Survey crews and inspection pilots need a twin-motor fixed-wing FPV plane. One person carries it to a field, sets it up, flies it by live forward view, and maps land with a camera that looks straight down. There is no runway. The plane lands on grass, and must also stand level on the ground so that its motors can be run before a flight. It flies near people and crops, so a lost link, a dead autopilot or a failed main supply must end in a slow descent without the pilot's help. Crews must be able to cut the drive's power without reaching near a propeller.

The survey camera is given: 86 x 58 x 40 mm, with a lens 48 mm in diameter and 28 mm long. Crews already own chargers for 22.2 V lithium packs.

| Need | Target or limit |
|---|---|
| Yearly volume | 1,000 planes |
| Wing span | 2.5 m |
| Take-off mass, all included | at most 7.5 kg |
| Payload | 0.65 kg |
| Supply and cruise power | 22.2 V, 220 W |
| Flight time in cruise, with payload | 1 h |
| Stall speed | at most 13 m/s |
| Manoeuvre load | 4 g |
| Descent after a failure | at most 6 m/s |
| Largest packed piece | 1,350 x 850 x 350 mm |
| Set-up by one person | 15 min |
| Propeller tips above ground, standing | at least 75 mm |
| Power cut-off to propellers | at least 200 mm |
| Environment | outdoors, dry, 0 to 40 °C |

## Design

**What the air asks for**

At the 7.5 kg limit, 13 m/s and a lift coefficient of 1.3, the wing needs 73.6 / (0.5 x 1.225 x 13² x 1.3) = 0.55 m². I take 0.6 m²: a 276 mm chord over the middle, tapering to 185 mm near the tips. My mass budget is 6.5 kg, which gives a stall at 11.6 m/s.

At 17 m/s, with a lift-to-drag ratio of 10 and half the battery's power reaching the air, cruise takes 63.8 / 10 x 17 / 0.5 = 217 W. An hour needs 220 Wh. Two rows of 21700 cells hold about 200 Wh, which is too little. Three rows hold 22.2 x 13.5 = 300 Wh and weigh 1.35 kg.

**Where two propellers fit**

Behind the wing, the propellers would sit at the flaps' trailing edge. They would also move about 0.28 kg aft by 340 mm, shifting the balance point 15 mm. Ahead of the wing they leave flaps, nose camera and tail boom clear. The motors stand 240 mm from the middle, so a 254 mm propeller clears the 180 mm pod by 23 mm. With their axes 213 mm up, the tips clear the ground by 86 mm while the plane stands level on its belly skid and two folding legs, which all end at z = 0. The propellers turn opposite ways, and the right one has left-handed threads, so each tightens its own nut.

**Packing a long plane**

The plane is 1,625 mm long. A tail that comes off would need a second structural joint. Instead, one 22 mm carbon boom slides 570 mm forward through the pod once the nose is off. It must pass over the battery: the cup on its front end clears the straps by under 3 mm, which fixes the boom's height. Two slit clamps, on bulkheads 225 mm apart, hold it. With 30 N on the tail, the boom sees 30 x 806 / 331 = 73 MPa at the rear clamp.

A wing split at the middle would also pack, but its joint would carry the full root moment. I split it 375 mm out, where the lift of one outer wing at 4 g, 85 N acting at 730 mm, gives 30 N m. The motors then stay wired, and only the aileron's lead crosses the joint, through spring contacts.

**Tubes carry the wing, foam gives it shape**

An 18 x 16 mm centre spar runs through the pod. At the pod's side it carries 58 N m from the outer wing and 6 N m from the inner one: 64,000 / 215 = 298 MPa, roughly half of what a tube with mostly lengthwise fibres takes. The joiner, 15.85 mm outside and 14 mm inside, sees 30,200 / 153 = 197 MPa. It slides 150 mm into the spar. A rear pin takes the twist, and a sprung slider snaps behind a grooved pin. A screw would hold as well, but costs set-up time and can be lost.

Body, wings and tail are bead-moulded foam, which suits large, thick, light shapes at 1,000 a year. In the wings, pockets and spar grooves open downward with 1.5° of draft, and die-cut foam strips close the main spar's grooves. The pod parts along its middle plane.

Foam alone can't hold clamps or spars, so the pod closes round a frame of 3 mm plywood, laser-cut with tabs that set its own angles. Brackets, clamps and tail fittings are moulded in PA6-GF30, and ribs and cowls in ABS. The motor crosses are laser-cut aluminium, and their open arms let air through.

**Coming down without a pilot**

A glide needs a working autopilot, and meets the ground at stall speed with 0.5 x 6.5 x 11.6² = 437 J. A parachute needs no autopilot. With a drag coefficient of 2, a 1.5 m annular canopy lets 6.5 kg sink at 5.4 m/s. A 1.2 m canopy would give 6.8 m/s and miss the limit.

The canopy's trigger has its own cell and sensors. The autopilot must be set to call it on a lost link. If the autopilot or the main supply dies, the autopilot's lead to the trigger goes dead and the trigger acts alone. All three cases are to be tried. The trigger's servo frees the lid, and the lid's spring and a sprung pilot chute throw it open. The latch carries about 5 N, so with friction of 0.3 on a 15 mm arm it needs 0.02 N m, against the servo's 0.1. The lid's hinge has open hooks, so the lid flies off, out of the lines' way.

The opening load is 385 N, about 6 g. Two lines loop round the main spar beside the side plates. A third is tied to the rear bulkhead, which has no window above the boom because the whole load may come on it if the canopy opens in a tumble. Whether its 3 mm plywood takes 385 N must be worked out before release.

**Torque at motors and surfaces**

In cruise each motor gives about 88 W at 6,500 rpm, or 0.13 N m, against 0.3 N m rated. Peaks draw 32 A through 40 A controllers. Both motors and the electronics together draw 66 A from a 90 A pack.

I take 30 m/s for the surfaces and 15 m/s for the flaps, with assumed hinge-moment coefficients of 0.2 to 0.3 at full throw. The ailerons then need 0.13 N m and have 0.29. The flaps need 0.04 and have 0.15, the elevator 0.09 against 0.12, and the rudder 0.08 against 0.12. The ailerons get 17 g servos, for a wider margin, and the rest 9 g ones. A carbon tube under the elevator's nose carries the horn's twist to both ends.

**Balance, power and leads**

The balance point must lie between y = 61 and 81 mm. The battery's stop has three places 30 mm apart, and moving the pack over all of them shifts the balance by 1.35 x 60 / 6.5 = 12 mm. The survey camera is strapped to the same deck and looks down through the belly.

The battery's plus lead passes an arming key in the pod's right side, about 265 mm behind the propellers. Pulling it cuts the main supply. Heavy leads run under the deck and behind the spar, and the tail's leads run inside the boom. The pitot tube's hose lies in a loop, so the autopilot's cover can be laid aside. Air enters round each motor, passes the firewall and cools the controller. A scoop in the nose cools the battery.

**Building and servicing**

The plywood frame is glued first, with clamps, socket and battery deck. The spars go through it, the electronics deck goes in, and the pod halves close over them. Each inner wing is built aside with motor, servo and leg, then slid onto the spars. Boom and tail follow, then outer wings, parachute, camera and battery. Propellers and arming key go on last. Hatch, nose and autopilot cover are held by magnets.

**Check against the brief**

- Volume: met; every made piece has a repeatable process suited to 1,000 a year.
- Span: met, 2,500 mm.
- Mass: 6.5 kg budgeted; to be weighed.
- Payload: met; 0.65 kg is in the budget, and the camera fits its deck.
- Supply: met, 22.2 V. Cruise power: 217 W worked out; to be tested.
- Flight time: 300 / 220 = 1.36 h to an empty pack; to be tested.
- Stall: 11.6 m/s worked out; to be tested.
- 4 g: the tubes hold on paper; the glue joints are to be proof-loaded.
- Descent: 5.4 m/s worked out; to be tested by drops.
- Packed size: met, about 1,191 x 750 x 301 mm with fin off and propeller blades level. An outer wing with its joiner is 1,025 mm long.
- Set-up: to be tested. Boom and fin need hex keys, which is the slow part.
- Tip clearance: met, 86 mm.
- Cut-off distance: met, about 265 mm.
- Launch: open. Without runway or wheels it needs a throw or a catapult; the buyer must say which, and no grip or hook is in the model yet.
- Grass landing: on the belly skid, legs folded; to be tested.
- Environment, outdoors at 0 to 40 °C: to be tested, above all the controllers in the heat and the battery in the cold.

The main weak spot is how the plane hangs. The lid's opening keeps the front lines from standing upright, so I estimate that it hangs about 30° nose low on its 1 m lines. The nose would touch first from about 34°, and swinging could use up that gap, so a landing on the skid isn't shown. A deeper skid, with legs longer by as much, would widen the gap; its depth must be worked out before the drops. The bay holds no larger canopy, so extra mass goes straight into sink speed.

design.py (build123d, millimetres) builds the pieces and their assembly, and ends with product, the parts list, where each made piece names the folder of its shop programs. Its other words: bodies: what moves as one, the first standing still; joins: how the copies of a body hold; joints: a tree, each at 0 in the pose drawn; stops: copies that meet at the end of a range; loops: pins that close a linkage; springs: their two ends; cables: drawn only; order: each copy with the way it comes from, and how far; show: about six seconds of the product at work; yearly: how many are made in a year; spec: the ratings, loads, sizes and flows of such a product; drives: what moves each axis; tools: tool points with their payload; balances: it walks, flies, swims or balances. Part 1 of 4:

FILE: design.py
"""Twin-motor FPV and mapping plane of 2.5 m span: moulded foam on a plywood and carbon frame.

x runs along the span toward the left wing, y aft, z up from the floor. Handed pieces are drawn for the left side.
"""
import functools
import math
from typing import NamedTuple

from build123d import *


SIDES = (1, -1)  # left, right
PLY = 3
PLAY = 0.1  # on each side of a glued seat
SEAM, SEAM_DEPTH, LID_GAP = 1.2, 1, 0.6
FOAM_DRAFT, DRAFT, SHUT_OFF = 1.5, 0.6, 3
M3_CLEAR, TAPPING_CLEAR, TAPPING_PILOT, BLIND_NUT_HOLE = 3.4, 2.4, 1.7, 4.4
MAGNET_D, MAGNET_H, SPACER_D, INSERT_D, INSERT_LONG = 8, 3, 6, 4, 4

# ---- Pod: y, half width, bottom, widest line, top, fullness above and below it
POD = [(-407, 2, 160, 162, 164, 2, 2), (-403, 12, 149, 162, 175, 2, 2), (-390, 26, 133, 162, 189, 2.1, 2.1),
       (-355, 47, 107, 164, 214, 2.2, 2.4), (-310, 64, 87, 168, 237, 2.4, 2.8), (-262, 76, 72, 173, 254, 2.5, 3.2),
       (-180, 86, 59, 179, 270, 2.7, 3.7), (-90, 90, 54, 183, 277, 2.7, 4), (-30, 90, 54, 185, 283, 2.7, 4),
       (40, 89, 55, 185, 295, 2.8, 4), (110, 87, 58, 185, 299, 2.8, 3.8), (190, 82, 65, 185, 295, 2.8, 3.3),
       (260, 72, 77, 184, 281, 2.7, 2.8), (330, 56, 97, 183, 254, 2.5, 2.5), (390, 38, 128, 182, 224, 2.3, 2.3),
       (428, 23, 158, 182, 205, 2, 2)]
POD_ROOM = [(-266, 61, 88, 173, 229, 3, 3.2), (-180, 72, 81, 179, 235, 3.6, 3.7), (-90, 76, 79, 183, 253, 3.5, 4),
            (-30, 76, 73, 185, 260, 3.5, 4), (40, 75, 70, 185, 263, 3.5, 4), (110, 73, 72, 185, 263, 3.5, 3.8),
            (190, 68, 79, 185, 256, 3.5, 3.3), (260, 58, 91, 184, 244, 3.2, 2.8), (330, 42, 112, 183, 228, 2.6, 2.5),
            (385, 25, 143, 182, 208, 2.3, 2.3)]
NOSE_ROOM = [(-382, 10, 151, 162, 175, 2, 2), (-355, 30, 136, 164, 196, 2.2, 2.2), (-310, 50, 104, 168, 220, 2.5, 2.8),
             (-258, 62, 87, 173, 231, 3, 3.2)]
POD_FRONT, POD_END = -262, POD[-1][0]
POD_PEGS, PEG_D, PEG_H = [(-80, 66), (-50, 269), (160, 69), (335, 106), (345, 235)], 7, 6  # y, z
POD_SEAM = [(-31, 275), (-26, 225), (-40, 153), (224, 140), (268, 182), (268, 197)]
WELL = 53.2  # half width of the openings under hatch, cover and lid
HATCH_FRONT, HATCH_BACK, HATCH_SEAT, HATCH_STEP, LEDGE, STEP_HALF = -210, -68, 244, 264, 18, 40
COVER_FRONT, COVER_SEAT, COVER_TONGUE, COVER_PLAN = -31, 271, (40, 75), [(50, -35), (65, 20, 200), (68.5, 80), (68.5, 160)]
LID_FRONT, LID_BACK, LID_SEAT, LID_CEILING, LID_CREASE = 70, 234, 253, 274.5, 58
LID_AXIS, LID_OPEN, LID_PIN, LUG_D = (252, 268), 100, 4, 35  # pin and opening angle
HINGE_HALF, HINGE_CHEEK, HINGE_FLOOR, HINGE_WALL, KNUCKLE_R, HINGE_BASE, LEAF_LONG = 33, 3, 10, 2, 6.5, (-16, 40), 42
HINGE_SEAT = LID_AXIS[1] - HINGE_FLOOR - HINGE_WALL
HINGE_LUG = [(236, 5, 268, 274, 281, 2, 2), (243, 10, 262, 274, 286, 2, 2), (254, 13, 257, 272, 286, 2, 2),
             (270, 12, 254, 267, 279, 2, 2), (290, 5, 253, 258, 263, 2, 2)]
PITOT_FAIRING = [(-29, 7, 276, 281, 297.5, 3, 2), (-15, 9, 276, 281, 298.5, 2.8, 2), (10, 10.5, 276, 281, 299, 2.6, 2),
                 (40, 9, 276, 281, 299, 2.4, 2), (68, 5, 276, 281, 296, 2, 2)]
PITOT_STEP = [(-23, 4.5, 291, 296, 300.5, 3, 2), (-12, 5, 291, 296, 300.5, 3, 2), (4, 4, 291, 295, 298, 2.5, 2)]
PITOT_Z, PITOT_D, PITOT_TIP, PITOT_END = 291, 5, -64, 2
NIPPLE_D, NIPPLE_LONG = 2.6, 7  # for silicone hose 4 x 2
SCALLOP, SCALLOP_AT, SCALLOP_TURN = [(y, r, -r, 0, r, 2, 2) for y, r in ((-70, 18), (0, 22), (70, 18))], (85.5, 158, 278), 6
LUG_DIMPLE, LUG_DIMPLE_D = (42, 266, 268), 5
ROOT_BLEND, ROOT_FAIRING = (3, 6, 9, 10, 10, 9, 7, 5, 3.5, 3.5, 7), [(60, 260), (81.5, 260), (81.5, 262), (60, 290)]
BLEND_LIP = 2.5  # the blend's edge is blunt
HATCH_MAGNETS = [(0, HATCH_FRONT + LEDGE / 2, HATCH_SEAT), (0, HATCH_BACK - LEDGE / 2, HATCH_STEP)]
STRIP_Y, STRIP_HALF, STRIP_WIDE = 59, 58, 16
COVER_MAGNETS = [(0, COVER_FRONT + LEDGE / 2, COVER_SEAT), (30, STRIP_Y, COVER_SEAT), (-30, STRIP_Y, COVER_SEAT)]
NOSE_MAGNETS = [(s * 53, z) for s in SIDES for z in (132, 190)]
NOSE_PLUG_Z = 220
SCOOP_Y, SCOOP_FLOOR = -308, 229
STUD_AT, STUD_WAY, STUD_D, STUD_DEEP, STUD_NECK, STUD_HEAD = (45, -324, 210.5), (0.7, -0.43, 0.57), 4, 9, 2, 9
FPV_Y, FPV_Z, FPV_SIZE, FPV_LENS = -350, 120, 19, 14
SKID_FRONT, SKID_BACK, SKID_TOP, SKID_HALF, SKID_Y, SKID_R = -232, -100, 72, 12, -182, 36
SKID_RIBS = [(-240, -227), (-181, -145), (-115, -103)]  # between belly and battery deck
OUTLET_Y, OUTLET = 270, (30, 20)  # cooling air, and the way to the rear clamp

# ---- Plywood frame
FRONT_FRAME, REAR_FRAME, SIDE_X, SHOULDER = 20, 245, 50, 196
BATTERY_DECK, FLOOR, TOP_DECK, BOX_RIM = 96, 104, 228, 250
TOP_DECK_FRONT, TOP_DECK_BACK, FLOOR_BACK = -64, 141, 170
SIDE_TABS, FLOOR_TABS, TOP_TAB, BATTERY_TAB = [(128, 148), (172, 190)], [(36, 66), (126, 156)], (45, 75), (15, 35)
LONGERON_X, LONGERON_Z, LONGERON_D, NOSE_PEG = 54, 160, 5, 12
NOSE_KEY_AT, NOSE_KEY_LONG = (46, 207), 20
# The stop has three places, so that the pack can be set to bring the balance point to 25 to 33% of the mean chord: y = 61 to 81.
BATTERY, STOP_PLACES, STRAP_PLACES, STRAP_WIDE, STRAP_T = (74, 132, 66), (-241, -211, -181), (-204, -130, -90), 20, 1.5
STOP_ANGLE, STOP_HALF, STOP_SCREWS = (15, 30, 2), 30, [(s * 22, 8) for s in SIDES]  # foot, upright, wall
BATTERY_FRONT, STRAPS = STOP_PLACES[0], STRAP_PLACES[:2]
XT90, XT90_PITCH, XT90_AT = (22.5, 25, 11.5), 11, (-27, -167)  # width, length of each half, thickness; where the pack's pair lies
KEY_AT, KEY_FLANGE, KEY_SCREWS, KEY_MOUTH, KEY_BACK = (205, 160), (41, 16, 3), 16, 13, 8  # the arming key's panel socket
CAMERA, CAMERA_LENS, CAMERA_Y, CAMERA_GRIP, CAMERA_STRAP_X = (86, 58, 40), (48, 28), -17, 7, 36
BOARD, BOARD_R, BOARD_Y, BOARD_HOLES, SPACER, HOOK_TAB = (64, 46, 1.6), 3, -26, (28, 19), 4, (-8, 2)
BATTERY_PADS, DRIVE_PADS, POWER_PITCH = (7, -9), (27, 8), 7.2  # on the board: the minus pad of the pack's leads, and the plus pads of the controllers'
REGULATOR_PLUG, AUTOPILOT_PLUG = (-17.5, 18.5), (2, 19)
AUTOPILOT, AUTOPILOT_Y, PAD_T, PAD_R = (56, 36, 13), 62, 3, 3
# The parachute's box lies wholly behind the cover's tongue; its floor steps down behind the rear spar.
BOX_FRONT, BOX_BACK, BOX_FLANGE, BOX_SHELF, BOX_STEP, BOX_FLOOR, BOX_WALL, BOX_DRAFT = 143, 230, 3, 217, 172, 196, 0.8, 3
PACK_PLAY, PILOT_CHUTE, PILOT_CHUTE_Y, PILOT_PRESS = 0.5, (60, 11), 178, 0.2
LATCH_AT, LATCH_PLAY, BRIDLE_AT = (30, 102), 0.5, (44, 46)
BRIDLE_HOLE, ANCHOR_X, ANCHOR_Z = 6, 8, 216  # the third leg's two holes in the rear bulkhead

# ---- Wing: x, leading edge y, trailing edge y, their heights, thickness, camber
ROOT_FOIL = (-16, 260, 213, 202, 32, 0.03)
WING_TIP = [(1160, 29, 214, 209, 202, 23, 0.03), (1190, 31, 213, 209, 203, 22, 0.03), (1215, 35, 214, 211, 208, 19, 0.028),
            (1236, 50, 217, 218, 218, 14, 0.02), (1250, 84, 221, 228, 229, 7, 0.01)]
TRAILING_EDGE = 3
WING_ROOT, JOINT, RIB = SIDE_X + PLY + PLAY, 375, 3
OUTER_ROOT = JOINT + RIB
SPAR_Y, SPAR_Z, SPAR_D, JOINER_D, OUTER_SPAR_D, ENGAGED, OUTER_SPAR_END = 80, 214, 18, 15.85, 13.9, 150, 1040
REAR_SPAR_Y, REAR_SPAR_Z, REAR_SPAR_D, REAR_PIN_D, REAR_PIN_HALF = 165, 212, 8, 5.9, 35
INNER_STRIP, OUTER_STRIP = (80, 370, 68, 116), (OUTER_ROOT, 1045, 70, 90)  # x0, x1, y0, y1
PLUG, TAIL_PLUG, PLUG_Y, PLUG_Z, CHANNEL_TOP = (12, 18, 8), (10, 12.4, 5.7), 104, 211, 219
PLUG_FLANGE, PLUG_SUNK, CONTACT_D, CONTACT_PAD = (11, 1.5), 0.5, 1.1, (2.1, 0.3)
TUBE_LEAD, PIN_LEAD, RIB_LEAD = (0.6, 1), (1.5, 3), 0.6  # lead-ins, across and along
LEAD_SPOTS, LEAD_SPOT_D, LEAD_SPOT_TOP = range(466, 560, 13), 7, 204
INNER_STRIP_T, OUTER_STRIP_T, STRIP_R, LEAD_WINDOW = 4, 5, 1, (52, 16)
BAY, BAY_TOP, BAY_SEAT, BAY_PAD, BAY_COVER_T = (278, 356, 157), 216, 206, 17, 1.5  # x0, x1, y1
BAY_WINDOW = (30, 20)
LOCK_Y, LOCK_Z, LOCK_D, LOCK_NECK, LOCK_TRAVEL = 130, 210.5, 6, 3.4, 1.6
SLIDER, SLIDER_TOP, SLIDER_FOOT, BUTTON, LOCK_WALL, LOCK_SPRING = (3, 13), 5, -7, (7, -13.5), 1.8, (3, 0.45, 7.5, 9.5)
LOCK_PEGS, LOCK_PEG_D, LOCK_COILS = [(s * 7, 11.4) for s in SIDES], 2, 9
WING_SKID_X, WING_SKID_T, WING_SKID_FOOT = 930, 4, (30, 36, 68, 204)  # half width, front, back, top
WING_HINGE_Z, FLAP_Y, FLAP_ROOT, AILERON_END, AILERON_END_Y = 211, 205, 83.5, 847, 188

# ---- Nacelle and drive
NACELLE = [(-20, 36, 177, 213, 249, 2, 2), (10, 36, 176, 212.5, 250, 2, 2), (55, 33.5, 177, 211.5, 247.5, 2, 2),
           (110, 25, 187, 210, 238.5, 2, 2), (160, 12.5, 200, 210, 227, 2, 2), (192, 3, 207, 210, 214, 2, 2)]
MOTOR_X, MOTOR_Z, NACELLE_FRONT, NACELLE_SPLIT, NACELLE_COVER_END = 240, 213, NACELLE[0][0], 205, 116
ESC, ESC_Y, ESC_SEAT, DUCT_HALF, DUCT_FLOOR = (25, 55, 11), 22, 203, 15.5, 184
CHEEK_X, CHEEK_END, CHEEK_Z, CHEEK_TAB = 21, 36, (198, 228), (206, 222)
NACELLE_MAGNETS = [(s * 22.5, 46, 201) for s in SIDES]
COWL_R, COWL_LONG, COWL_MOUTH, COWL_WALL, COWL_NARROWS, COWL_SHOULDER = 36, 40, 23, 1.6, 1.4, 11
COWL_SCREWS, COWL_POST = [(s * 12.5, -25.5) for s in SIDES], 4.6
COWL_OUTLET, OUTLET_TURN = (19, 24), 48  # two in the cowl's underside: width and length, and angle from the bottom
FIREWALL_T, CROSS_T, CROSS_R = 4, 2, 22
MOTOR_D, MOTOR_LONG = 35, 34
MOTOR_HOLES = [(s * r / math.sqrt(2), s * way * r / math.sqrt(2)) for r, way in ((9.5, 1), (12.5, -1)) for s in SIDES]  # 19 x 25 pattern, on the cross's arms
ADAPTER_D, ADAPTER_FLANGE, ADAPTER_PCD, ADAPTER_HUB, ADAPTER_SEAT, ADAPTER_LONG, SPIGOT = 23, 3, 17, 12, 14, 33, (8, 1.5)
STUD, STUD_THREAD, PROP_HUB, PROP_WASHER, PROP_PITCH = 6, 21, 9, 1.6, 178  # M6; 10 x 7 inch
PROP_BLADE = [(5, 9, 5), (14, 13, 4.2), (26, 19, 3.4), (42, 24, 2.8), (62, 25, 2.4), (85, 22, 2), (105, 17, 1.5), (120, 11, 1.1), (127, 5, 0.8)]
SPINNER_D, SPINNER_LONG, SPINNER_BARREL, SPINNER_TIP, SPINNER_TAP, SPINNER_DRILL, TOMMY = 13, 24, 13, 2, 10, 11.6, (2.5, 15)
LEG_Y, LEG_Z, LEG_FOLD, LEG_HUB, LEG_FOOT, LEG_T, LEG_STOP, LEG_SHOULDER = 135, 190, 62, 7.8, 4.5, 9, 10.5, (-7, -15)
BRACKET, BRACKET_TOP, BRACKET_PLATE, BRACKET_CHEEK, BRACKET_LOW = (30, -17, 37), 203.5, 3, 5, -18  # half width, front, back
BRACKET_GAP = LEG_T / 2 + 0.25
PLUNGER_R, PLUNGER_PIN, PLUNGER_THREAD, PLUNGER_PITCH, PLUNGER_TRAVEL = 13, 3, 6, 0.75, 3.5  # index plunger M6 x 0.75
PLUNGER_AT = (PLUNGER_R * math.sin(math.radians(LEG_FOLD / 2)), -PLUNGER_R * math.cos(math.radians(LEG_FOLD / 2)))

# ---- Boom and tail. The fin is drawn lying, its height along x.
BOOM_Z, BOOM_D, BOOM_FRONT, BOOM_END = 182, 22, 6, 1146
CLAMP_LONG, CLAMP_WALL, CLAMP_FLANGE, CLAMP_BACK, CLAMP_PAD, CLAMP_EAR, CLAMP_MID = 18, 3.5, 3, 18, 15.4, 5, 11
CLAMP_BOLTS, PINCH_X = [(-10, 19), (-10, -19)], 19
BUSH_D, BUSH_LONG, BUSH_FLANGE, BUSH_FLANGE_T = 26, 20, 34, 2
BOOM_END_WALL, BOOM_KEY = 1.6, (4, 2.6)  # width and length of the tongue
TAIL_Z, TAIL_FLAT = 204, 7
TAIL_ROOT = (0, 1030, 1195, TAIL_Z, TAIL_Z, 17, 0)
TAIL_TIP = [(x, front, back, TAIL_Z, TAIL_Z, thick, 0) for x, front, back, thick in
            [(325, 1062, 1193, 13), (343, 1065, 1193, 12.5), (355, 1073, 1193, 10), (360, 1088, 1192, 5)]]
FIN_ROOT = (213, 1006, 1218, 0, 0, 22, 0)
FIN_TIP = [(z, front, 1218, 0, 0, thick, 0) for z, front, thick in [(505, 1090, 14), (528, 1099, 13), (542, 1116, 10), (547, 1146, 5)]]
ELEVATOR_Y, ELEVATOR_HALF, RUDDER_Y, RUDDER_FOOT = 1158, 298, 1174, (231, 244)
TAIL_SPAR_Y, TAIL_SPAR_Z, TAIL_SPAR_HALF, TAIL_SPAR_D, FIN_SPAR_Y, FIN_SPAR_TOP = 1108, 202, 320, 6, 1116, 500
TAIL_BOLTS, TAIL_POST, TAIL_WIRE_Y, FIN_SCREW_Y, FIN_SCREW_Z = (1050, 1132), 10, 1096, 1076, 221
TAIL_WIRE_SLOT, TAIL_WIRE_LINER = (4.5, 10), 1.2  # passes a three-pin servo plug
SADDLE_FRONT, SADDLE_WALL, CAP_DROP = 1000, 2.5, 14
SADDLE_ARM, SADDLE_ARM_T, SADDLE_ARM_TIP = 45, 3.6, 13
KEEL_FRONT, KEEL_BACK, KEEL_DEEP, KEEL_T = 1060, 1124, 34, 3.6
ELEVATOR_TUBE, ELEVATOR_TUBE_AT = (3, 2, 590), (4.5, -3.3)  # from the hinge line
RAIL_FRONT, RAIL_BACK, RAIL_HALF, RAIL_HIGH, RAIL_WALL, RAIL_FOOT = 1042, 1140, 5, 16, 2, (13, 6, 2)

# ---- Controls
HINGE_GAP, HINGE_NOSE, POINT_D, POINT_LONG, POINT_NOTCH = 1.2, 0.4, 3, 18, (2.8, 3.8)
HORN_BASE, HORN_T, HORN_HOLE, HORN_SCREWS, BACKPLATE_T = (16, 4.6), 2, (-16, -16.6), 10, 1.5
LINK_PIN, CLEVIS_LONG, ROD_D, ROD_THREAD, ROD_SHORT_BY = 1.5, 20, 1.8, 12, 12
SERVO_ARM, SERVO_TOP, SERVO_LUG = 15, 6, (11, 2, 4.5)
SMALL_SERVO, LARGE_SERVO = (23, 12, 24), (28, 13, 30)  # length, thickness, height
LONG_LINK, SHORT_LINK = 92, 72  # pin to pin
LID_WIRE, LID_COIL_R, LID_COILS, LID_COIL_PITCH, LID_LEGS, LID_PRELOAD = 1.2, 3.25, 14, 1.4, (20, 17), 140


class Control(NamedTuple):
    """A control surface with its linkage. frame: on the hinge line at the horn, x along the hinge, y aft, z away from the horn."""
    frame: Location
    hand: int  # 1 if the servo's case lies toward -x
    hinges: tuple
    droop: float  # of the hinge points' shanks in the surface
    bevels: tuple  # of the surface's nose, above and below
    horn_y: float
    seats: tuple  # of horn and backplate
    servo: tuple
    shaft_z: float
    lean: float  # of the servo's arm, aft
    link: float

    @property
    def horn(self):
        return self.frame * Pos(0, self.horn_y, self.seats[0])

    @property
    def backplate(self):
        return self.frame * Pos(0, self.horn_y, self.seats[1])

    @property
    def rod(self):
        """At the arm's pin, y toward the horn's."""
        y, z = self.horn_y + HORN_HOLE[0], self.seats[0] + HORN_HOLE[1]
        arm_z = self.shaft_z - SERVO_ARM * math.cos(math.radians(self.lean))
        slope = math.asin((z - arm_z) / self.link)
        return self.frame * Pos(0, y - self.link * math.cos(slope), arm_z) * Rot(math.degrees(slope), 0, 0)

    @property
    def shaft(self):
        pin = (self.frame.inverse() * self.rod).position
        return self.frame * Pos(0, pin.Y - SERVO_ARM * math.sin(math.radians(self.lean)), self.shaft_z)

    @property
    def case(self):
        return self.shaft * Rot(0, 90 - 90 * self.hand, 0)

    @property
    def arm(self):
        return self.shaft * Rot(self.lean, 0, 0) * Rot(0, 0, 90 - 90 * self.hand)

    @property
    def clevises(self):
        return [self.rod, self.rod * Pos(0, self.link, 0) * Rot(0, 0, 180)]


AILERON_HORN_X, FLAP_HORN_X, ELEVATOR_HORN_X, RUDDER_HORN_Z = 613, 160, 52, 272
AILERON_SWEEP = math.atan2(AILERON_END_Y - FLAP_Y, AILERON_END - JOINT)
AILERONS = [Control(Pos(s * AILERON_HORN_X, FLAP_Y + (AILERON_HORN_X - JOINT) * math.tan(AILERON_SWEEP), WING_HINGE_Z) * Rot(0, 0, s * math.degrees(AILERON_SWEEP)),
                    s, tuple(s * x for x in (-205, -35, 205)), -14, (5, 28), 17, (-9.3, -1.9), LARGE_SERVO, -3.7, 0, LONG_LINK) for s in SIDES]
FLAPS = [Control(Pos(s * FLAP_HORN_X, FLAP_Y, WING_HINGE_Z), s, tuple(s * x for x in (-56, 70, 190)), -12, (5, 35), 17, (-6.3, 1.1),
                 SMALL_SERVO, -4.2, 22, SHORT_LINK) for s in SIDES]
ELEVATOR = Control(Pos(ELEVATOR_HORN_X, ELEVATOR_Y, TAIL_Z), 1, tuple(x - ELEVATOR_HORN_X for x in (-270, -90, 90, 270)), 0, (25, 25), 14, (-1.65, 2.25),
                   SMALL_SERVO, -3, 0, LONG_LINK)
LYING_RUDDER = Control(Pos(RUDDER_HORN_Z, RUDDER_Y, 0), -1, (-22, 110, 240), 0, (32, 32), 14, (-1.65, 2.25), SMALL_SERVO, -4.5, 0, LONG_LINK)
UPRIGHT = Rot(0, -90, 0)
CONTROLS = [*AILERONS, *FLAPS, ELEVATOR, LYING_RUDDER._replace(frame=UPRIGHT * LYING_RUDDER.frame)]

CUT, KEEP = Mode.SUBTRACT, Mode.INTERSECT
ON_FLOOR = (Align.CENTER, Align.CENTER, Align.MIN)
HANGING = (Align.CENTER, Align.CENTER, Align.MAX)


# ================================================================ Shapes that many pieces use

def block(x0, x1, y0, y1, z0, z1):
    return Solid.make_box(x1 - x0, y1 - y0, z1 - z0, Plane((x0, y0, z0)))


def rod(d, start, end):
    way = Vector(end) - Vector(start)
    return Solid.make_cylinder(d / 2, way.length, Plane(start, z_dir=way))


def pocket(x0, x1, y0, y1, floor, depth=30, draft=FOAM_DRAFT):
    """A drafted pocket that opens downward from its floor, or upward if depth is negative."""
    grow = abs(depth) * math.tan(math.radians(draft))
    rims = [[(x0 - g, y0 - g, z), (x1 + g, y0 - g, z), (x1 + g, y1 + g, z), (x0 - g, y1 + g, z)] for g, z in ((0, floor), (grow, floor - depth))]
    return Solid.make_loft([Wire.make_polygon(rim) for rim in rims], True)


def groove(x0, x1, y, z, d, way=-1):
    """A round-bottomed groove along x for a tube, open toward way."""
    r, mouth = d / 2 + PLAY / 2, z + 30 * way
    flare = r + 30 * math.tan(math.radians(FOAM_DRAFT))
    sides = Wire.make_polygon([(x0, y - r, z), (x0, y - flare, mouth), (x0, y + flare, mouth), (x0, y + r, z)], close=False)
    bottom = Edge.make_three_point_arc((x0, y + r, z), (x0, y, z - way * r), (x0, y - r, z))
    return Solid.extrude(Face(Wire([*sides.edges(), bottom])), (x1 - x0, 0, 0))


class Bore(NamedTuple):
    """A hole that is drilled after moulding."""
    at: Vector
    along: Vector
    d: float
    depth: float
    pitch: float = 0  # if it is tapped

    def solid(self):
        r, point = self.d / 2, self.d / 2 / math.tan(math.radians(59))
        half = Wire.make_polygon([(0, 0, -1), (r, 0, -1), (r, 0, self.depth), (0, 0, self.depth + point)])
        return Solid.revolve(Face(half), 360, Axis.Z).moved(Plane(self.at, z_dir=self.along).location)


def spot(place, *point):
    return (place * Pos(*point)).position if point else place.position


def bore(place, at, along, d, depth):
    return Bore(spot(place, *at), spot(place, *along) - place.position, d, depth)


def drilled(blank, bores):
    with BuildPart() as piece:
        add(blank)
        add([b.solid() for b in bores], mode=CUT)
    return piece.part


def other_hand(left):
    with BuildPart() as piece:
        mirror(left, Plane.YZ)
    return piece.part


def outline(corners):
    """A sketch through corners (x, y) or (x, y, radius)."""
    with BuildSketch() as sketch:
        add(Face(Wire.make_polygon([c[:2] for c in corners])))
        for x, y, *radius in corners:
            if radius:
                fillet(sketch.vertices().sort_by_distance((x, y, 0))[0], radius[0])
    return sketch.sketch


def both_sides(half):
    return outline([*half, *[(-c[0], *c[1:]) for c in reversed(half)]])


def window(x0, x1, y0, y1, r=0):
    return outline([(x, y, r) if r else (x, y) for x, y in ((x0, y0), (x1, y0), (x1, y1), (x0, y1))])


def slot(x0, x1, y0, y1):
    return window(min(x0, x1) - PLAY, max(x0, x1) + PLAY, y0 - PLAY, y1 + PLAY)


def pear(r0, r1, length):
    """Two circles and their tangents: r0 at the origin, r1 at -length in y."""
    lean = math.asin((r0 - r1) / length)
    c, s = math.cos(lean), math.sin(lean)
    a, b = (r0 * c, -r0 * s), (r1 * c, -length - r1 * s)
    return Face(Wire([Edge.make_three_point_arc(a, (0, r0), (-a[0], a[1])), Edge.make_line((-a[0], a[1]), (-b[0], b[1])),
                      Edge.make_three_point_arc((-b[0], b[1]), (0, -length - r1), b), Edge.make_line(b, a)]))


def across(sketch, x0=-120, x1=120):
    """A side view (y, z) drawn out along x."""
    return Solid.extrude((Plane.YZ.offset(x0) * sketch).face(), (x1 - x0, 0, 0))


def along(sketch, y0, y1):
    """A front view (x, z) drawn out along y."""
    return Solid.extrude((Plane.XZ.offset(-y0) * sketch).face(), (0, y1 - y0, 0))


def upward(sketch, z0, z1):
    return Solid.extrude((Plane.XY.offset(z0) * sketch).face(), (0, 0, z1 - z0))


def faired(rows, count):
    """Rows at even steps on a smooth curve through the given ones."""
    steps = [math.hypot(b[0] - a[0], max(abs(v - u) for u, v in zip(a[1:5], b[1:5]))) for a, b in zip(rows, rows[1:])]
    rates = [[(v - u) / h for u, v in zip(a, b)] for a, b, h in zip(rows, rows[1:], steps)]
    slopes = [rates[0], *([(p * k + q * h) / (h + k) for p, q in zip(a, b)] for a, b, h, k in zip(rates, rates[1:], steps, steps[1:])), rates[-1]]
    out = []
    for i in range(count):
        s, k = i * sum(steps) / (count - 1), 0
        while k < len(steps) - 1 and s > steps[k]:
            s, k = s - steps[k], k + 1
        t, h = s / steps[k], steps[k]
        out.append([(1 + 2 * t) * (1 - t) ** 2 * a + t * (1 - t) ** 2 * h * p + t * t * (3 - 2 * t) * b + t * t * (t - 1) * h * q
                    for a, b, p, q in zip(rows[k], rows[k + 1], slopes[k], slopes[k + 1])])
    return out


def hoop(y, half, bottom, mid, top, above, below):
    points = []
    for k in range(24):
        c, s = math.cos(math.radians(195 + 15 * k)), math.sin(math.radians(195 + 15 * k))
        high, n = (top - mid, above) if s > 0 else (mid - bottom, below)
        r = (abs(c) ** n + abs(s) ** n) ** (-1 / n)
        points.append((half * r * c, y, mid + high * r * s))
    return Wire([Edge.make_spline(points, periodic=True, parameters=list(range(25)))])


def hull(rows, count, inset=0):
    """A smooth body along y."""
    return Solid.make_loft([hoop(y, half - inset, bottom + inset, mid, top - inset, *fullness) for y, half, bottom, mid, top, *fullness in faired(rows, count)])


def foil_points(x, front, back, z_front, z_back, thick, camber):
    """A NACA four-digit section with its camber at 40% and a blunt trailing edge, from below round the nose."""
    chord, points = back - front, []
    for k in range(-12, 13):
        u = (k / 12) ** 2
        half = 5 * thick * (0.2969 * math.sqrt(u) - 0.126 * u - 0.3516 * u ** 2 + 0.2843 * u ** 3 - 0.1036 * u ** 4) + TRAILING_EDGE / 2 * u
        arch = camber * chord * (u * (0.8 - u) / 0.16 if u < 0.4 else (1 - u) * (u + 0.2) / 0.36)
        points.append((x, front + u * chord, z_front + (z_back - z_front) * u + arch + math.copysign(half, k)))
    return points


def foil(*row):
    points = foil_points(*row)
    return Wire([Edge.make_spline(points, parameters=list(range(25))), Edge.make_line(points[-1], points[0])])


def centre_wing(x0, x1):
    return Solid.extrude(Face(foil(x0, *ROOT_FOIL)), (x1 - x0, 0, 0))


def panel(root, tip):
    """A straight taper from the root to the first row of the tip, and the rounded tip."""
    return Solid.make_loft([foil(*root), foil(*tip[0])], True).fuse(Solid.make_loft([foil(*row) for row in faired(tip, 9)]))


@functools.cache
def pod_skin():
    return hull(POD, 44)


def pod_side(y, z):
    """How far the pod's skin stands from the middle plane, above its widest line."""
    y, half, bottom, mid, top, above, below = min(faired(POD, 400), key=lambda row: abs(row[0] - y))
    return half * (1 - ((z - mid) / (top - mid)) ** above) ** (1 / above)


@functools.cache
def under_skin():
    return hull(POD[2:], 40, SEAM_DEPTH)


@functools.cache
def nacelle_skin():
    return hull(NACELLE, 16)


@functools.cache
def outer_skin():
    return panel((OUTER_ROOT, *ROOT_FOIL), WING_TIP)


@functools.cache
def tail_skin():
    half = panel(TAIL_ROOT, TAIL_TIP)
    return half.fuse(half.mirror(Plane.YZ))


@functools.cache
def fin_skin():
    return panel(FIN_ROOT, FIN_TIP)


def magnet_seats(places, way):
    return [rod(MAGNET_D + PLAY, (x, y, z - way), (x, y, z + way * MAGNET_H)) for x, y, z in places]


def seam_band(corners):
    """A narrow band along a line with rounded corners."""
    with BuildLine() as line:
        FilletPolyline(*corners, radius=20)
    return Face(line.wire().offset_2d(SEAM / 2))


# ================================================================ Plywood frame

def ring_outline():
    return window(-66, 66, 84, 240, 45)


def frame_outline(half, bottom, radius, top):
    return both_sides([(half, bottom, radius), (half, SHOULDER, 2), (SIDE_X + PLY, SHOULDER), (SIDE_X + PLY, top, 3)])


def front_frame_outline():
    return frame_outline(79, 66, 48, TOP_DECK)


def rear_frame_outline():
    return frame_outline(63, 86, 52, 240)


def side_outline():
    front, back = FRONT_FRAME + PLY, REAR_FRAME
    return outline([(front, 98), (FLOOR_BACK, 98), (back, 118), (back, 240), (BOX_BACK, 240), (BOX_BACK, BOX_RIM), (BOX_FRONT, BOX_RIM),
                    (BOX_FRONT, TOP_DECK), (front, TOP_DECK)])


def battery_deck_outline():
    return both_sides([(52, POD_FRONT + PLY), (72, -140), (72, FRONT_FRAME)])


def make_nose_bulkhead():
    with BuildPart() as plate:
        with BuildSketch():
            add(ring_outline())
            add(both_sides([(41, BATTERY_DECK), (41, 205, 14)]), mode=CUT)
            with Locations(*NOSE_MAGNETS):
                Circle((MAGNET_D + PLAY) / 2, mode=CUT)
            with Locations(*[(s * x, z) for s in SIDES for x, z in ((LONGERON_X, LONGERON_Z), NOSE_KEY_AT)]):
                Circle(LONGERON_D / 2 + PLAY, mode=CUT)
            with Locations((0, NOSE_PLUG_Z)):
                Rectangle(PLUG[1] + 2 * PLAY, PLUG[2] + 2 * PLAY, mode=CUT)
        extrude(amount=PLY)
    return plate.part


def bulkhead(rim, clamp_side, windows, holes):
    with BuildPart() as plate:
        with BuildSketch():
            add(rim)
            add([slot(s * SIDE_X, s * (SIDE_X + PLY), *tab) for s in SIDES for tab in SIDE_TABS] + windows, mode=CUT)
            for x, z, d in [(0, BOOM_Z, BOOM_D + 4 * PLAY), *[(clamp_side * x, BOOM_Z + z, M3_CLEAR) for x, z in CLAMP_BOLTS], *holes]:
                with Locations((x, z)):
                    Circle(d / 2, mode=CUT)
        extrude(amount=PLY)
    return plate.part


def make_front_bulkhead():
    windows = [slot(s * BATTERY_TAB[0], s * BATTERY_TAB[1], BATTERY_DECK, BATTERY_DECK + PLY) for s in SIDES]
    windows += [window(x - 11, x + 11, z0, z1, 6) for x in (-33, 33) for z0, z1 in ((110, 152), (176, 220))]
    windows.append(slot(-BOOM_KEY[0] / 2, BOOM_KEY[0] / 2, BOOM_Z, BOOM_Z + BOOM_D / 2 + BOOM_END_WALL + 0.6))  # for the tongue of the boom's end
    holes = [(s * LONGERON_X, LONGERON_Z, LONGERON_D + 2 * PLAY) for s in SIDES]
    return bulkhead(front_frame_outline(), 1, windows, holes)


def make_rear_bulkhead():
    """Solid above the boom, where the bridle's third leg is tied through two holes."""
    return bulkhead(rear_frame_outline(), -1, [window(-34, 34, 108, 150, 14)], [(s * ANCHOR_X, ANCHOR_Z, BRIDLE_HOLE) for s in SIDES])


def make_side_plate():
    with BuildPart() as plate:
        with BuildSketch():
            add(side_outline())
            add([window(y, y + PLY, *tab) for y in (FRONT_FRAME, REAR_FRAME) for tab in SIDE_TABS])
            add(window(*TOP_TAB, TOP_DECK, TOP_DECK + PLY))
            add([slot(*tab, FLOOR, FLOOR + PLY) for tab in FLOOR_TABS], mode=CUT)
            add([window(38, 122, 120, 184, 14), window(138, 176, 128, 188, 14), window(PLUG_Y - 9, PLUG_Y + 12, 200, 220, 5)], mode=CUT)
            with Locations(KEY_AT):
                Rectangle(XT90[0] + 2 * PLAY, XT90[2] + 2 * PLAY, mode=CUT)
                with GridLocations(2 * KEY_SCREWS, 0, 2, 1):
                    Circle(BLIND_NUT_HOLE / 2, mode=CUT)
            for y, z, d in ((SPAR_Y, SPAR_Z, SPAR_D), (REAR_SPAR_Y, REAR_SPAR_Z, REAR_SPAR_D)):
                with Locations((y, z)):
                    Circle(d / 2 + PLAY / 2, mode=CUT)
        extrude(amount=PLY)
    return plate.part


STOP_NUTS = [(x, front - y) for front in STOP_PLACES for x, y in STOP_SCREWS]


def make_battery_deck():
    with BuildPart() as plate:
        with BuildSketch():
            add(battery_deck_outline())
            add(window(-41 + PLAY, 41 - PLAY, POD_FRONT, POD_FRONT + PLY))
            add([window(*sorted((s * BATTERY_TAB[0], s * BATTERY_TAB[1])), FRONT_FRAME, FRONT_FRAME + PLY) for s in SIDES])
            with Locations(*[(s * (BATTERY[0] + STRAP_T) / 2, y) for s in SIDES for y in STRAP_PLACES]):
                SlotOverall(STRAP_WIDE + 6, 4, rotation=90, mode=CUT)
            with Locations(*[(CAMERA_STRAP_X, CAMERA_Y + s * (CAMERA[1] + STRAP_T) / 2) for s in SIDES]):
                SlotOverall(STRAP_WIDE + 6, 4, mode=CUT)
            with Locations((0, CAMERA_Y)):
                Circle(CAMERA_LENS[0] / 2 + 0.5, mode=CUT)
            with Locations(*STOP_NUTS):
                Circle(BLIND_NUT_HOLE / 2, mode=CUT)
        extrude(amount=PLY)
    return plate.part


STOP_BORES = [Bore(Vector(x, y, STOP_ANGLE[2]), Vector(0, 0, -1), M3_CLEAR, STOP_ANGLE[2] + 1) for x, y in STOP_SCREWS]


def make_battery_stop():
    """An angle across the deck; the pack's front lies against it, at y = 0."""
    foot, upright, wall = STOP_ANGLE
    with BuildPart() as stop:
        with BuildSketch(Plane.YZ):
            add(outline([(0, 0), (0, upright), (wall, upright), (wall, wall), (foot, wall), (foot, 0)]))
        extrude(amount=STOP_HALF, both=True)
        add([b.solid() for b in STOP_BORES], mode=CUT)
    return stop.part


def make_frame_floor():
    with BuildPart() as plate:
        with BuildSketch():
            add(window(-SIDE_X, SIDE_X, FRONT_FRAME + PLY, FLOOR_BACK))
            add([window(-SIDE_X - PLY, SIDE_X + PLY, *tab) for tab in FLOOR_TABS])
            add([window(-34, 34, y, y + 54, 12) for y in (36, 103)], mode=CUT)
        extrude(amount=PLY)
    return plate.part


BOARD_POSTS, BOARD_FRONT = [(s * BOARD_HOLES[0], BOARD_Y + BOARD_HOLES[1]) for s in SIDES], BOARD_Y - BOARD[1] / 2
FRONT_CLAMP_Y = FRONT_FRAME + PLY + CLAMP_MID


def make_autopilot_deck():
    with BuildPart() as plate:
        with BuildSketch():
            half = SIDE_X + PLY
            add(both_sides([(half, TOP_DECK_FRONT, 8), (half, TOP_DECK_BACK)]))
            add([slot(s * SIDE_X, s * (half + 1), *TOP_TAB) for s in SIDES], mode=CUT)
            add(slot(LATCH_AT[0] + SERVO_TOP - SMALL_SERVO[0], LATCH_AT[0] + SERVO_TOP, LATCH_AT[1] - SMALL_SERVO[1] / 2, LATCH_AT[1] + SMALL_SERVO[1] / 2), mode=CUT)
            add([window(-26, 4, 91, 110, 4), window(-28, 16, 4, 16, 4)], mode=CUT)  # for the signal leads
            add([slot(x - PLY / 2, x + PLY / 2, *[BOARD_FRONT + y for y in HOOK_TAB]) for x, y in BOARD_POSTS], mode=CUT)
            with Locations(*[(s * DRIVE_PADS[0], BOARD_Y + DRIVE_PADS[1] - POWER_PITCH / 2) for s in SIDES]):
                SlotCenterToCenter(POWER_PITCH, 8, rotation=90, mode=CUT)
            with Locations((0, BOARD_Y + BATTERY_PADS[1])):
                SlotCenterToCenter(2 * BATTERY_PADS[0], 9, mode=CUT)
            with Locations(*BOARD_POSTS):
                Circle(BLIND_NUT_HOLE / 2, mode=CUT)
            with Locations(*[(s * BRIDLE_AT[0], BRIDLE_AT[1]) for s in SIDES]):
                Circle(BRIDLE_HOLE / 2, mode=CUT)
            with Locations((0, FRONT_CLAMP_Y), (PINCH_X, FRONT_CLAMP_Y)):
                Circle(4, mode=CUT)
        extrude(amount=PLY)
    return plate.part


def make_board_hook():
    """The power board's front edge, at x = 0, slides into its slot; the two screws at the back can be reached from above."""
    (front, back), top = HOOK_TAB, SPACER + BOARD[2] + 3 * PLAY
    with BuildPart() as hook:
        with BuildSketch():
            add(outline([(front - 3, 0), (front, 0), (front, -PLY), (back, -PLY), (back, 0), (7, 0), (7, SPACER - 1), (5, SPACER), (-2 * PLAY, SPACER),
                         (-2 * PLAY, top), (3, top), (4, top + 1), (4, top + 5, 2), (front + 2, top + 5, 3)]))
        extrude(amount=PLY)
    return hook.part


def make_magnet_strip():
    with BuildPart() as plate:
        with BuildSketch():
            Rectangle(2 * STRIP_HALF, STRIP_WIDE)
            with Locations(*[(x, 0) for x, y, z in COVER_MAGNETS[1:]]):
                Circle((MAGNET_D + PLAY) / 2, mode=CUT)
        extrude(amount=PLY)
    return plate.part


def make_firewall():
    with BuildPart() as plate:
        with BuildSketch():
            Circle(COWL_R - COWL_WALL - 0.5)
            Circle(16, mode=CUT)
            add(window(-8.5, 8.5, -30, 0, 3), mode=CUT)  # for the phase leads, and air to the controller
            with PolarLocations(CROSS_R, 4, 45):
                Circle(BLIND_NUT_HOLE / 2, mode=CUT)
            with Locations(*COWL_SCREWS):
                Circle(1.45, mode=CUT)
            add([slot(s * CHEEK_X, s * (CHEEK_X + PLY), *[z - MOTOR_Z for z in CHEEK_TAB]) for s in SIDES], mode=CUT)
        extrude(amount=FIREWALL_T)
    return plate.part


def make_firewall_cheek():
    """Keys the firewall into the nacelle's foam."""
    with BuildPart() as cheek:
        with BuildSketch():
            add([window(NACELLE_FRONT, CHEEK_END, *CHEEK_Z), window(NACELLE_FRONT - FIREWALL_T, NACELLE_FRONT, *CHEEK_TAB)])
        extrude(amount=PLY)
    return cheek.part


def make_bay_pad():
    """Holds a blind nut for the bay's cover."""
    with BuildPart() as pad:
        with BuildSketch():
            Rectangle(BAY_PAD, BAY[2] - INNER_STRIP[3] - 2)
            Circle(BLIND_NUT_HOLE / 2, mode=CUT)
        extrude(amount=PLY)
    return pad.part


# ================================================================ Pod, nose and lids

def hatch_profile(gap):
    front, back = HATCH_FRONT + gap, HATCH_BACK - gap
    return outline([(front, HATCH_SEAT), (back, HATCH_SEAT, 18), (back, 320), (front, 320)])


def lid_profile(gap):
    return outline([(LID_FRONT + gap, LID_SEAT, 30), (LID_BACK - gap, LID_SEAT, 14), (LID_BACK - gap, 320), (LID_FRONT + gap, 320)])


def cover_plan(gap):
    with BuildSketch() as plan:
        add(window(-100, 100, COVER_FRONT + LID_GAP - gap, LID_FRONT + gap))
        with Locations((0, LID_FRONT)):
            Ellipse(COVER_TONGUE[0] + gap, COVER_TONGUE[1] + gap)
    return plan.sketch


def pod_openings():
    """What opens through the pod's skin from its middle plane. The wells' ends lean, so that the mould shuts cleanly."""
    front, back, lean = HATCH_FRONT + LEDGE, HATCH_BACK - LEDGE, 3
    return [upward(outline([(-1, front), (WELL, front + lean, 12), (WELL, back - lean, 12), (-1, back)]), 200, 320),
            upward(outline([(-1, COVER_FRONT + LEDGE), (WELL, COVER_FRONT + LEDGE + lean), (WELL, LID_BACK), (-1, LID_BACK)]), 200, 320),
            upward(Pos(0, HATCH_FRONT + 1) * Face(Wire([Edge.make_ellipse(24, 15)])), HATCH_SEAT + 11, 320),  # finger notch
            *magnet_seats([*HATCH_MAGNETS, COVER_MAGNETS[0]], -1),
            block(-1, STRIP_HALF + PLAY, STRIP_Y - STRIP_WIDE / 2 - PLAY, STRIP_Y + STRIP_WIDE / 2 + PLAY, COVER_SEAT - PLY, 320),
            upward(outline([(-1, SKID_FRONT - 0.8), (SKID_HALF + PLAY, SKID_FRONT - PLAY), (SKID_HALF + PLAY, SKID_BACK + PLAY), (-1, SKID_BACK + 0.8)]), 0, SKID_TOP),
            rod(CAMERA_LENS[0] + 8, (0, CAMERA_Y, 0), (0, CAMERA_Y, 90)),
            upward(Pos(0, OUTLET_Y) * Face(Wire([Edge.make_ellipse(*OUTLET)])), 0, 130)]


def root_blend():
    """The fillet between the pod's side and the wing's upper face."""
    sections = []
    for (x, y, z), size in zip(foil_points(0, *ROOT_FOIL)[-len(ROOT_BLEND):], ROOT_BLEND):
        high = z + BLEND_LIP + 1.4 * size
        foot, head = (pod_side(y, z) + size, y, z + BLEND_LIP), (pod_side(y, high) - 1, y, high)
        back = Wire.make_polygon([head, (head[0] - 3, y, high), (head[0] - 3, y, z - 1.5), (foot[0], y, z - 1.5), foot], close=False)
        sections.append(Wire([Edge.make_tangent_arc(foot, (-1, 0, 0.5), head), *back.edges()]))
    return Solid.make_loft(sections)


def skid_ribs():
    """They lead a landing from the skid into the battery deck, between the straps."""
    reach = 66
    lean = reach * math.tan(math.radians(FOAM_DRAFT))
    return [upward(outline([(-1, y0), (reach, y0 - lean), (reach, y1 + lean), (-1, y1)]), SKID_TOP, BATTERY_DECK) for y0, y1 in SKID_RIBS]


@functools.cache
def pod_half():
    """The left half without its pegs."""
    hinge_y, hinge_z = LID_AXIS
    with BuildPart() as half:
        add(pod_skin())
        add(hull(HINGE_LUG, 10).moved(Pos(HINGE_HALF - 2, 0, 0)))
        add(block(0, 120, POD_FRONT, 500, 0, 320), mode=KEEP)
        add(hull(POD_ROOM, 24).cut(*skid_ribs()), mode=CUT)
        add(across(seam_band(POD_SEAM), 40).cut(under_skin()), mode=CUT)
        add(Solid.make_cone(LUG_DIMPLE_D / 2, LUG_DIMPLE_D / 2 + 3, 12, Plane(LUG_DIMPLE, z_dir=(1, 0, 0))), mode=CUT)
        add(root_blend().cut(*surface_bay(FLAPS[0], FLAP_ROOT - 2 - FLAP_HORN_X, 0)))
        add(upward(outline(ROOT_FAIRING), ROOT_FOIL[3] - 2, ROOT_FOIL[3] + 2))
        # seats of hatch, cover and lid, which swings round the lugs
        step = block(-1, STEP_HALF, HATCH_BACK - LEDGE, HATCH_BACK + 1, HATCH_SEAT - 1, HATCH_STEP)
        add([across(hatch_profile(0)).cut(step), across(lid_profile(0)), block(-1, 120, COVER_FRONT, LID_FRONT + 20, COVER_SEAT, 320)], mode=CUT)
        add(block(-1, 120, LID_BACK - 1, hinge_y, hinge_z, 320).cut(rod(LUG_D, (-2, *LID_AXIS), (130, *LID_AXIS))), mode=CUT)
        add([*pod_openings(), block(-1, HINGE_HALF + PLAY, LID_BACK - 1, 340, HINGE_SEAT, 320)], mode=CUT)
        # sockets of the wing and of the frame
        add([centre_wing(WING_ROOT - 3, 120), along(ring_outline(), POD_FRONT - 1, POD_FRONT + PLY)], mode=CUT)
        add([along(front_frame_outline(), FRONT_FRAME - PLAY, FRONT_FRAME + PLY + PLAY), along(rear_frame_outline(), REAR_FRAME - PLAY, REAR_FRAME + PLY + PLAY)], mode=CUT)
        add([rod(BOOM_D + 4 * PLAY, (0, 370, BOOM_Z), (0, POD_END, BOOM_Z)), rod(BUSH_D + PLAY, (0, POD_END - BUSH_LONG, BOOM_Z), (0, POD_END + 1, BOOM_Z))], mode=CUT)
        add([upward(battery_deck_outline(), BATTERY_DECK, BATTERY_DECK + PLY + PLAY), across(side_outline(), -1, WELL)], mode=CUT)
    return half.part


def pod_pegs(play):
    return [Solid.make_cone(PEG_D / 2 + play, PEG_D / 2 - 0.5 + play, PEG_H + 5 * play, Plane((0, y, z), z_dir=(-1, 0, 0))) for y, z in POD_PEGS]


def make_left_pod_half():
    with BuildPart() as half:
        add(pod_half())
        add(pod_pegs(0))
    return half.part


def key_hole():
    """The arming key's way through the right side, behind the propellers."""
    wide, high = XT90[0] / 2 + 2, XT90[2] / 2 + 2
    return pocket(-wide, wide, -high, high, 0, -40, SHUT_OFF).moved(Plane((-WELL - 1, *KEY_AT), x_dir=(0, 1, 0), z_dir=(-1, 0, 0)).location)


def make_right_pod_half():
    with BuildPart() as half:
        mirror(pod_half(), Plane.YZ)
        add([*pod_pegs(PLAY), key_hole()], mode=CUT)
    return half.part


STUD_PLACES = [Plane((s * STUD_AT[0], *STUD_AT[1:]), z_dir=(s * STUD_WAY[0], *STUD_WAY[1:])).location for s in SIDES]
NOSE_BORES = [bore(place, (0, 0, 2), (0, 0, -1), STUD_D + PLAY, STUD_DEEP + 3) for place in STUD_PLACES]


def scoop_duct():
    """Leads cooling air to the battery."""
    return block(-5, 5, SCOOP_Y, POD_FRONT, 205, SCOOP_FLOOR + 4.5)

def nose_blank():
    half = FPV_SIZE / 2 + PLAY
    with BuildPart() as nose:
        add(pod_skin())
        add(block(-120, 120, -500, POD_FRONT, 0, 320), mode=KEEP)
        add(hull(NOSE_ROOM, 10), mode=CUT)
        add(along(ring_outline(), POD_FRONT - PLY, POD_FRONT + 1), mode=CUT)
        add(block(-PLUG[1] / 2 - 2, PLUG[1] / 2 + 2, POD_FRONT - 28, POD_FRONT, 200, NOSE_PLUG_Z + PLUG_FLANGE[0] / 2 + 1), mode=CUT)
        add(block(-half, half, FPV_Y, POD_FRONT - 20, FPV_Z - half, FPV_Z + 2 * half), mode=CUT)  # camera seat
        add(Solid.make_cone(FPV_LENS / 2 + 0.5, FPV_LENS / 2 + 7, 50, Plane((0, FPV_Y + 1, FPV_Z), z_dir=(0, -1, 0))), mode=CUT)
        add([along(both_sides([(3, SCOOP_FLOOR), (10, 250)]), -345, SCOOP_Y), scoop_duct()], mode=CUT)
    return nose.part


def make_nose_cone():
    return drilled(nose_blank(), NOSE_BORES)


def make_nose_stud():
    with BuildPart() as stud:
        with BuildSketch(Plane.XZ):
            add(outline([(0, -STUD_DEEP), (STUD_D / 2 - 0.1, -STUD_DEEP), (STUD_D / 2, STUD_NECK), (STUD_HEAD / 2, STUD_NECK),
                         (STUD_HEAD / 2 - 0.1, STUD_NECK + 3.5, 2.2), (0, STUD_NECK + 3.5)]))
        revolve(axis=Axis.Z)
    return stud.part


def hatch_step_room():
    return pocket(-STEP_HALF - 1, STEP_HALF + 1, HATCH_BACK - LEDGE - 1, HATCH_BACK + 30, HATCH_STEP)


def make_hatch():
    with BuildPart() as hatch:
        add(pod_skin())
        add(across(hatch_profile(LID_GAP)), mode=KEEP)
        add(hatch_step_room(), mode=CUT)
        add(pocket(-34, 34, HATCH_FRONT + LEDGE + 14, HATCH_BACK - LEDGE - 14, 258), mode=CUT)
        add(magnet_seats(HATCH_MAGNETS, 1), mode=CUT)
    return hatch.part


PITOT_BORES = [Bore(Vector(0, PITOT_FAIRING[0][0], PITOT_Z), Vector(0, 1, 0), PITOT_D + PLAY, PITOT_END - PITOT_FAIRING[0][0] + 4)]


def autopilot_cover_blank():
    with BuildPart() as cover:
        add(pod_skin())
        add(upward(cover_plan(0), COVER_SEAT, 320), mode=KEEP)
        add(upward(both_sides(COVER_PLAN), 200, 320), mode=KEEP)  # blunts the edge
        add(block(-100, 100, -9, -9 + SEAM, COVER_SEAT + 3, 320).cut(under_skin()), mode=CUT)
        add(hull(PITOT_FAIRING, 10))
        add(hull(PITOT_STEP, 5))
        add(pocket(-30, 30, 4, 44, 280), mode=CUT)
        add(pocket(-3.5, 3.5, PITOT_END - 1, PITOT_END + 28, PITOT_Z + 3), mode=CUT)  # way of the hose
        add(upward(window(-42, -18, -4, 0, 1.9), 260, 320), mode=CUT)  # vent
        add(upward(window(-46, -22, -24, -18, 2.9), 277, 320), mode=CUT)  # nail grip
        add(magnet_seats(COVER_MAGNETS, 1), mode=CUT)
    return cover.part


def make_autopilot_cover():
    return drilled(autopilot_cover_blank(), PITOT_BORES)


KEEPER_X, KEEPER_WIDE, KEEPER_LONG, KEEPER_T = 42, 10, 16, 2
LATCH_Z = TOP_DECK + PLY + SERVO_LUG[0] + SERVO_LUG[1]
ARM_T = 1.8
KEEPER_DROP = LID_CEILING - LATCH_Z + ARM_T / 2 + LATCH_PLAY


def lid_room():
    return along(both_sides([(WELL + 2.5, 230), (WELL + 1.5, 260), (39, LID_CEILING)]), 0, 300)


def make_parachute_lid():
    with BuildPart() as lid:
        add(pod_skin())
        tab = block(-LEAF_HALF, LEAF_HALF, LID_BACK - 5, LID_AXIS[0], LID_CEILING, 320)  # between the lugs
        add(across(lid_profile(LID_GAP)).fuse(tab), mode=KEEP)
        add(upward(cover_plan(1), 200, 320), mode=CUT)
        add(lid_room(), mode=CUT)
        add(pocket(KEEPER_X - 6, KEEPER_X + KEEPER_WIDE + 0.5, LATCH_AT[1] - KEEPER_LONG / 2 - 1, LATCH_AT[1] + KEEPER_LONG / 2 + 1, LID_CEILING), mode=CUT)
        add([block(s * LID_CREASE - SEAM / 2, s * LID_CREASE + SEAM / 2, 84, 222, 250, 320).cut(under_skin()) for s in SIDES], mode=CUT)
        add([hull(SCALLOP, 5).moved(Pos(s * SCALLOP_AT[0], *SCALLOP_AT[1:]) * Rot(0, 0, s * SCALLOP_TURN)) for s in SIDES], mode=CUT)
    return lid.part


def make_lid_keeper():
    """Hangs under the lid; the latch's arm lies on its toe."""
    with BuildPart() as keeper:
        add(outline([(0, 0), (0, -KEEPER_T), (KEEPER_WIDE - KEEPER_T, -KEEPER_T, 1), (KEEPER_WIDE - KEEPER_T, -KEEPER_DROP, 1), (0, -KEEPER_DROP),
                     (0, -KEEPER_DROP - KEEPER_T), (KEEPER_WIDE, -KEEPER_DROP - KEEPER_T, 2), (KEEPER_WIDE, 0, 1)]).face())
        extrude(amount=KEEPER_LONG / 2, both=True, taper=DRAFT)
    return keeper.part


HINGE_BASE_BORES = [Bore(Vector(s * HINGE_HALF, 0, 0), Vector(-s, 0, 0), LID_PIN + 0.1, HINGE_CHEEK + 1) for s in SIDES]  # the pod's lugs keep the pin in
LEAF_HALF, LEAF_RIB, SPRING_ROOM = HINGE_HALF - HINGE_CHEEK - 0.5, 2, 11


def hinge_base_blank():
    floor = -HINGE_FLOOR
    with BuildPart() as base:
        with BuildSketch(Plane.XY.offset(floor - HINGE_WALL)):
            add(window(-HINGE_HALF, HINGE_HALF, *HINGE_BASE, 1))
        extrude(amount=HINGE_WALL)
        for s in SIDES:
            with BuildSketch(Plane.XY.offset(floor)):
                with Locations((s * (HINGE_HALF - HINGE_CHEEK / 2), 3)):
                    Rectangle(HINGE_CHEEK, 34)
            extrude(amount=HINGE_FLOOR + 9, taper=DRAFT)
        add(across(outline([(-17, -20), (41, -20), (41, floor), (20, floor), (4, 8, 8), (-10, 8, 6), (-14, floor), (-17, floor)])), mode=KEEP)
    return base.part


def make_hinge_base():
    return drilled(hinge_base_blank(), HINGE_BASE_BORES)


def hook_slot():
    """Opens the leaf's knuckles toward its heel."""
    return groove(-2 * HINGE_HALF, 2 * HINGE_HALF, 0, 0, LID_PIN + PLAY).moved(Rot(90, 0, 0))


def make_hinge_leaf():
    """Shut, the lid's seat keeps the hooks on the pin. Open, the heel meets the base's floor, and the wind levers the lid off over it, out of the bridle's way."""
    inner, opened = KNUCKLE_R - HINGE_WALL, math.radians(LID_OPEN)
    heel = (HINGE_FLOOR + KNUCKLE_R * math.cos(opened)) / math.sin(opened)
    with BuildPart() as leaf:
        with BuildSketch(Plane.XY.offset(inner + 1)):
            with Locations(*[(s * (x + LEAF_RIB / 2), -7) for s in SIDES for x in (SPRING_ROOM, LEAF_HALF - LEAF_RIB)]):
                Rectangle(LEAF_RIB, 32)
        extrude(amount=-inner - 6, taper=DRAFT)
        add(across(outline([(-22, inner + 1), (-22, inner - 1), (-3, -5, 6), (4.5, -5, 4.5), (6, inner + 1)])), mode=KEEP)
        add(block(-LEAF_HALF, LEAF_HALF, -LEAF_LONG, heel, inner, KNUCKLE_R))
        add(hook_slot(), mode=CUT)
    return leaf.part


def spring_legs():
    """Root and tip of the lid spring's legs, in the plane of its coil (x aft, y up), and the angle wound."""
    legs, angles = [], []
    for way, length, height in ((1, LID_LEGS[0], KNUCKLE_R - HINGE_WALL - LID_WIRE / 2), (-1, LID_LEGS[1], LID_WIRE / 2 - HINGE_FLOOR)):
        reach = math.hypot(length, LID_COIL_R)
        tip = math.pi - math.asin(height / reach)
        angles.append(tip - way * math.atan2(length, LID_COIL_R))
        legs.append([(r * math.cos(a), r * math.sin(a)) for r, a in ((LID_COIL_R, angles[-1]), (reach, tip))])
    wound = 360 * LID_COILS + math.degrees(angles[0] - angles[1]) % 360
    return legs, wound


LID_SPRING_LONG = spring_legs()[1] / 360 * LID_COIL_PITCH


def make_lid_spring():  # its turns are drawn as a sleeve
    with BuildPart() as spring:
        Cylinder(LID_COIL_R + LID_WIRE / 2 + 0.01, LID_SPRING_LONG + LID_WIRE + 0.02)
        for (root, tip), s in zip(spring_legs()[0], SIDES):
            add(rod(LID_WIRE, (*root, s * LID_SPRING_LONG / 2), (*tip, s * LID_SPRING_LONG / 2)))
        Cylinder(LID_COIL_R - LID_WIRE / 2 - 0.01, 2 * LID_SPRING_LONG, mode=CUT)
    return spring.part


BOX_Y, BOX_INSIDE = (BOX_FRONT + BOX_BACK) / 2, (2 * SIDE_X - 5, BOX_BACK - BOX_FRONT - 2 * BOX_FLANGE, 10)


def box_plug(grow):
    """The parachute box lies upside down as it is formed: rim at z = 0, front toward +y."""
    wide, long, corner = BOX_INSIDE
    step, shelf, floor = BOX_Y - BOX_STEP + grow, BOX_RIM - BOX_SHELF + grow, BOX_RIM - BOX_FLOOR + grow
    with BuildPart() as plug:
        with BuildSketch():
            RectangleRounded(wide + 2 * grow, long + 2 * grow, corner + grow)
        extrude(amount=floor + 1, taper=BOX_DRAFT)
        add(across(outline([(-long, 0), (-long, floor), (step - 3, floor, 6 + grow), (step, shelf, 3 - grow), (long, shelf), (long, 0)])), mode=KEEP)
        fillet([e for e in plug.edges() if e.bounding_box().min.Z > shelf - 1 and e.bounding_box().size.X < wide - 2 * corner + 1
                and (abs(e.center().X) > 1 or abs(e.center().Y) > long / 3)], 4 + grow)
    return plug.part


def make_parachute_box():
    with BuildPart() as box:
        Box(2 * (SIDE_X + PLY), BOX_BACK - BOX_FRONT, BOX_WALL, align=ON_FLOOR)
        add(box_plug(BOX_WALL))
        add(box_plug(0), mode=CUT)
    return box.part


def make_belly_skid():
    with BuildPart() as skid:
        add(across(outline([(SKID_FRONT, SKID_TOP), (SKID_FRONT, 62, 20), (SKID_Y - SKID_R, 0, 44), (SKID_Y + SKID_R - 8, 0, 40), (SKID_Y + SKID_R + 12, 38, 30),
                            (SKID_BACK, 52, 4), (SKID_BACK, SKID_TOP)]), -SKID_HALF, SKID_HALF))
        fillet([e for e in skid.edges() if abs(e.center().X) > 1 and e.center().Z < SKID_TOP - 1], 3.5)
    return skid.part


# ================================================================ Control surfaces

def nose_prism(control, x0, x1):
    """All that lies behind a surface's bevelled nose."""
    above, below = (HINGE_NOSE + 29 * math.tan(math.radians(a)) for a in control.bevels)
    return across(outline([(HINGE_NOSE, 1), (HINGE_NOSE, -1), (below, -30), (90, -30), (90, 30), (above, 30)]), x0, x1).moved(control.frame)


def surface_bay(control, x0, x1):
    """The room of a surface in its wing, with the notches of the hinges."""
    half, deep = POINT_NOTCH
    cuts = [block(x0, x1, -HINGE_GAP, 90, -30, 30), *[block(x - half, x + half, -deep, 0, -30, 30) for x in control.hinges]]
    return [cut.moved(control.frame) for cut in cuts]
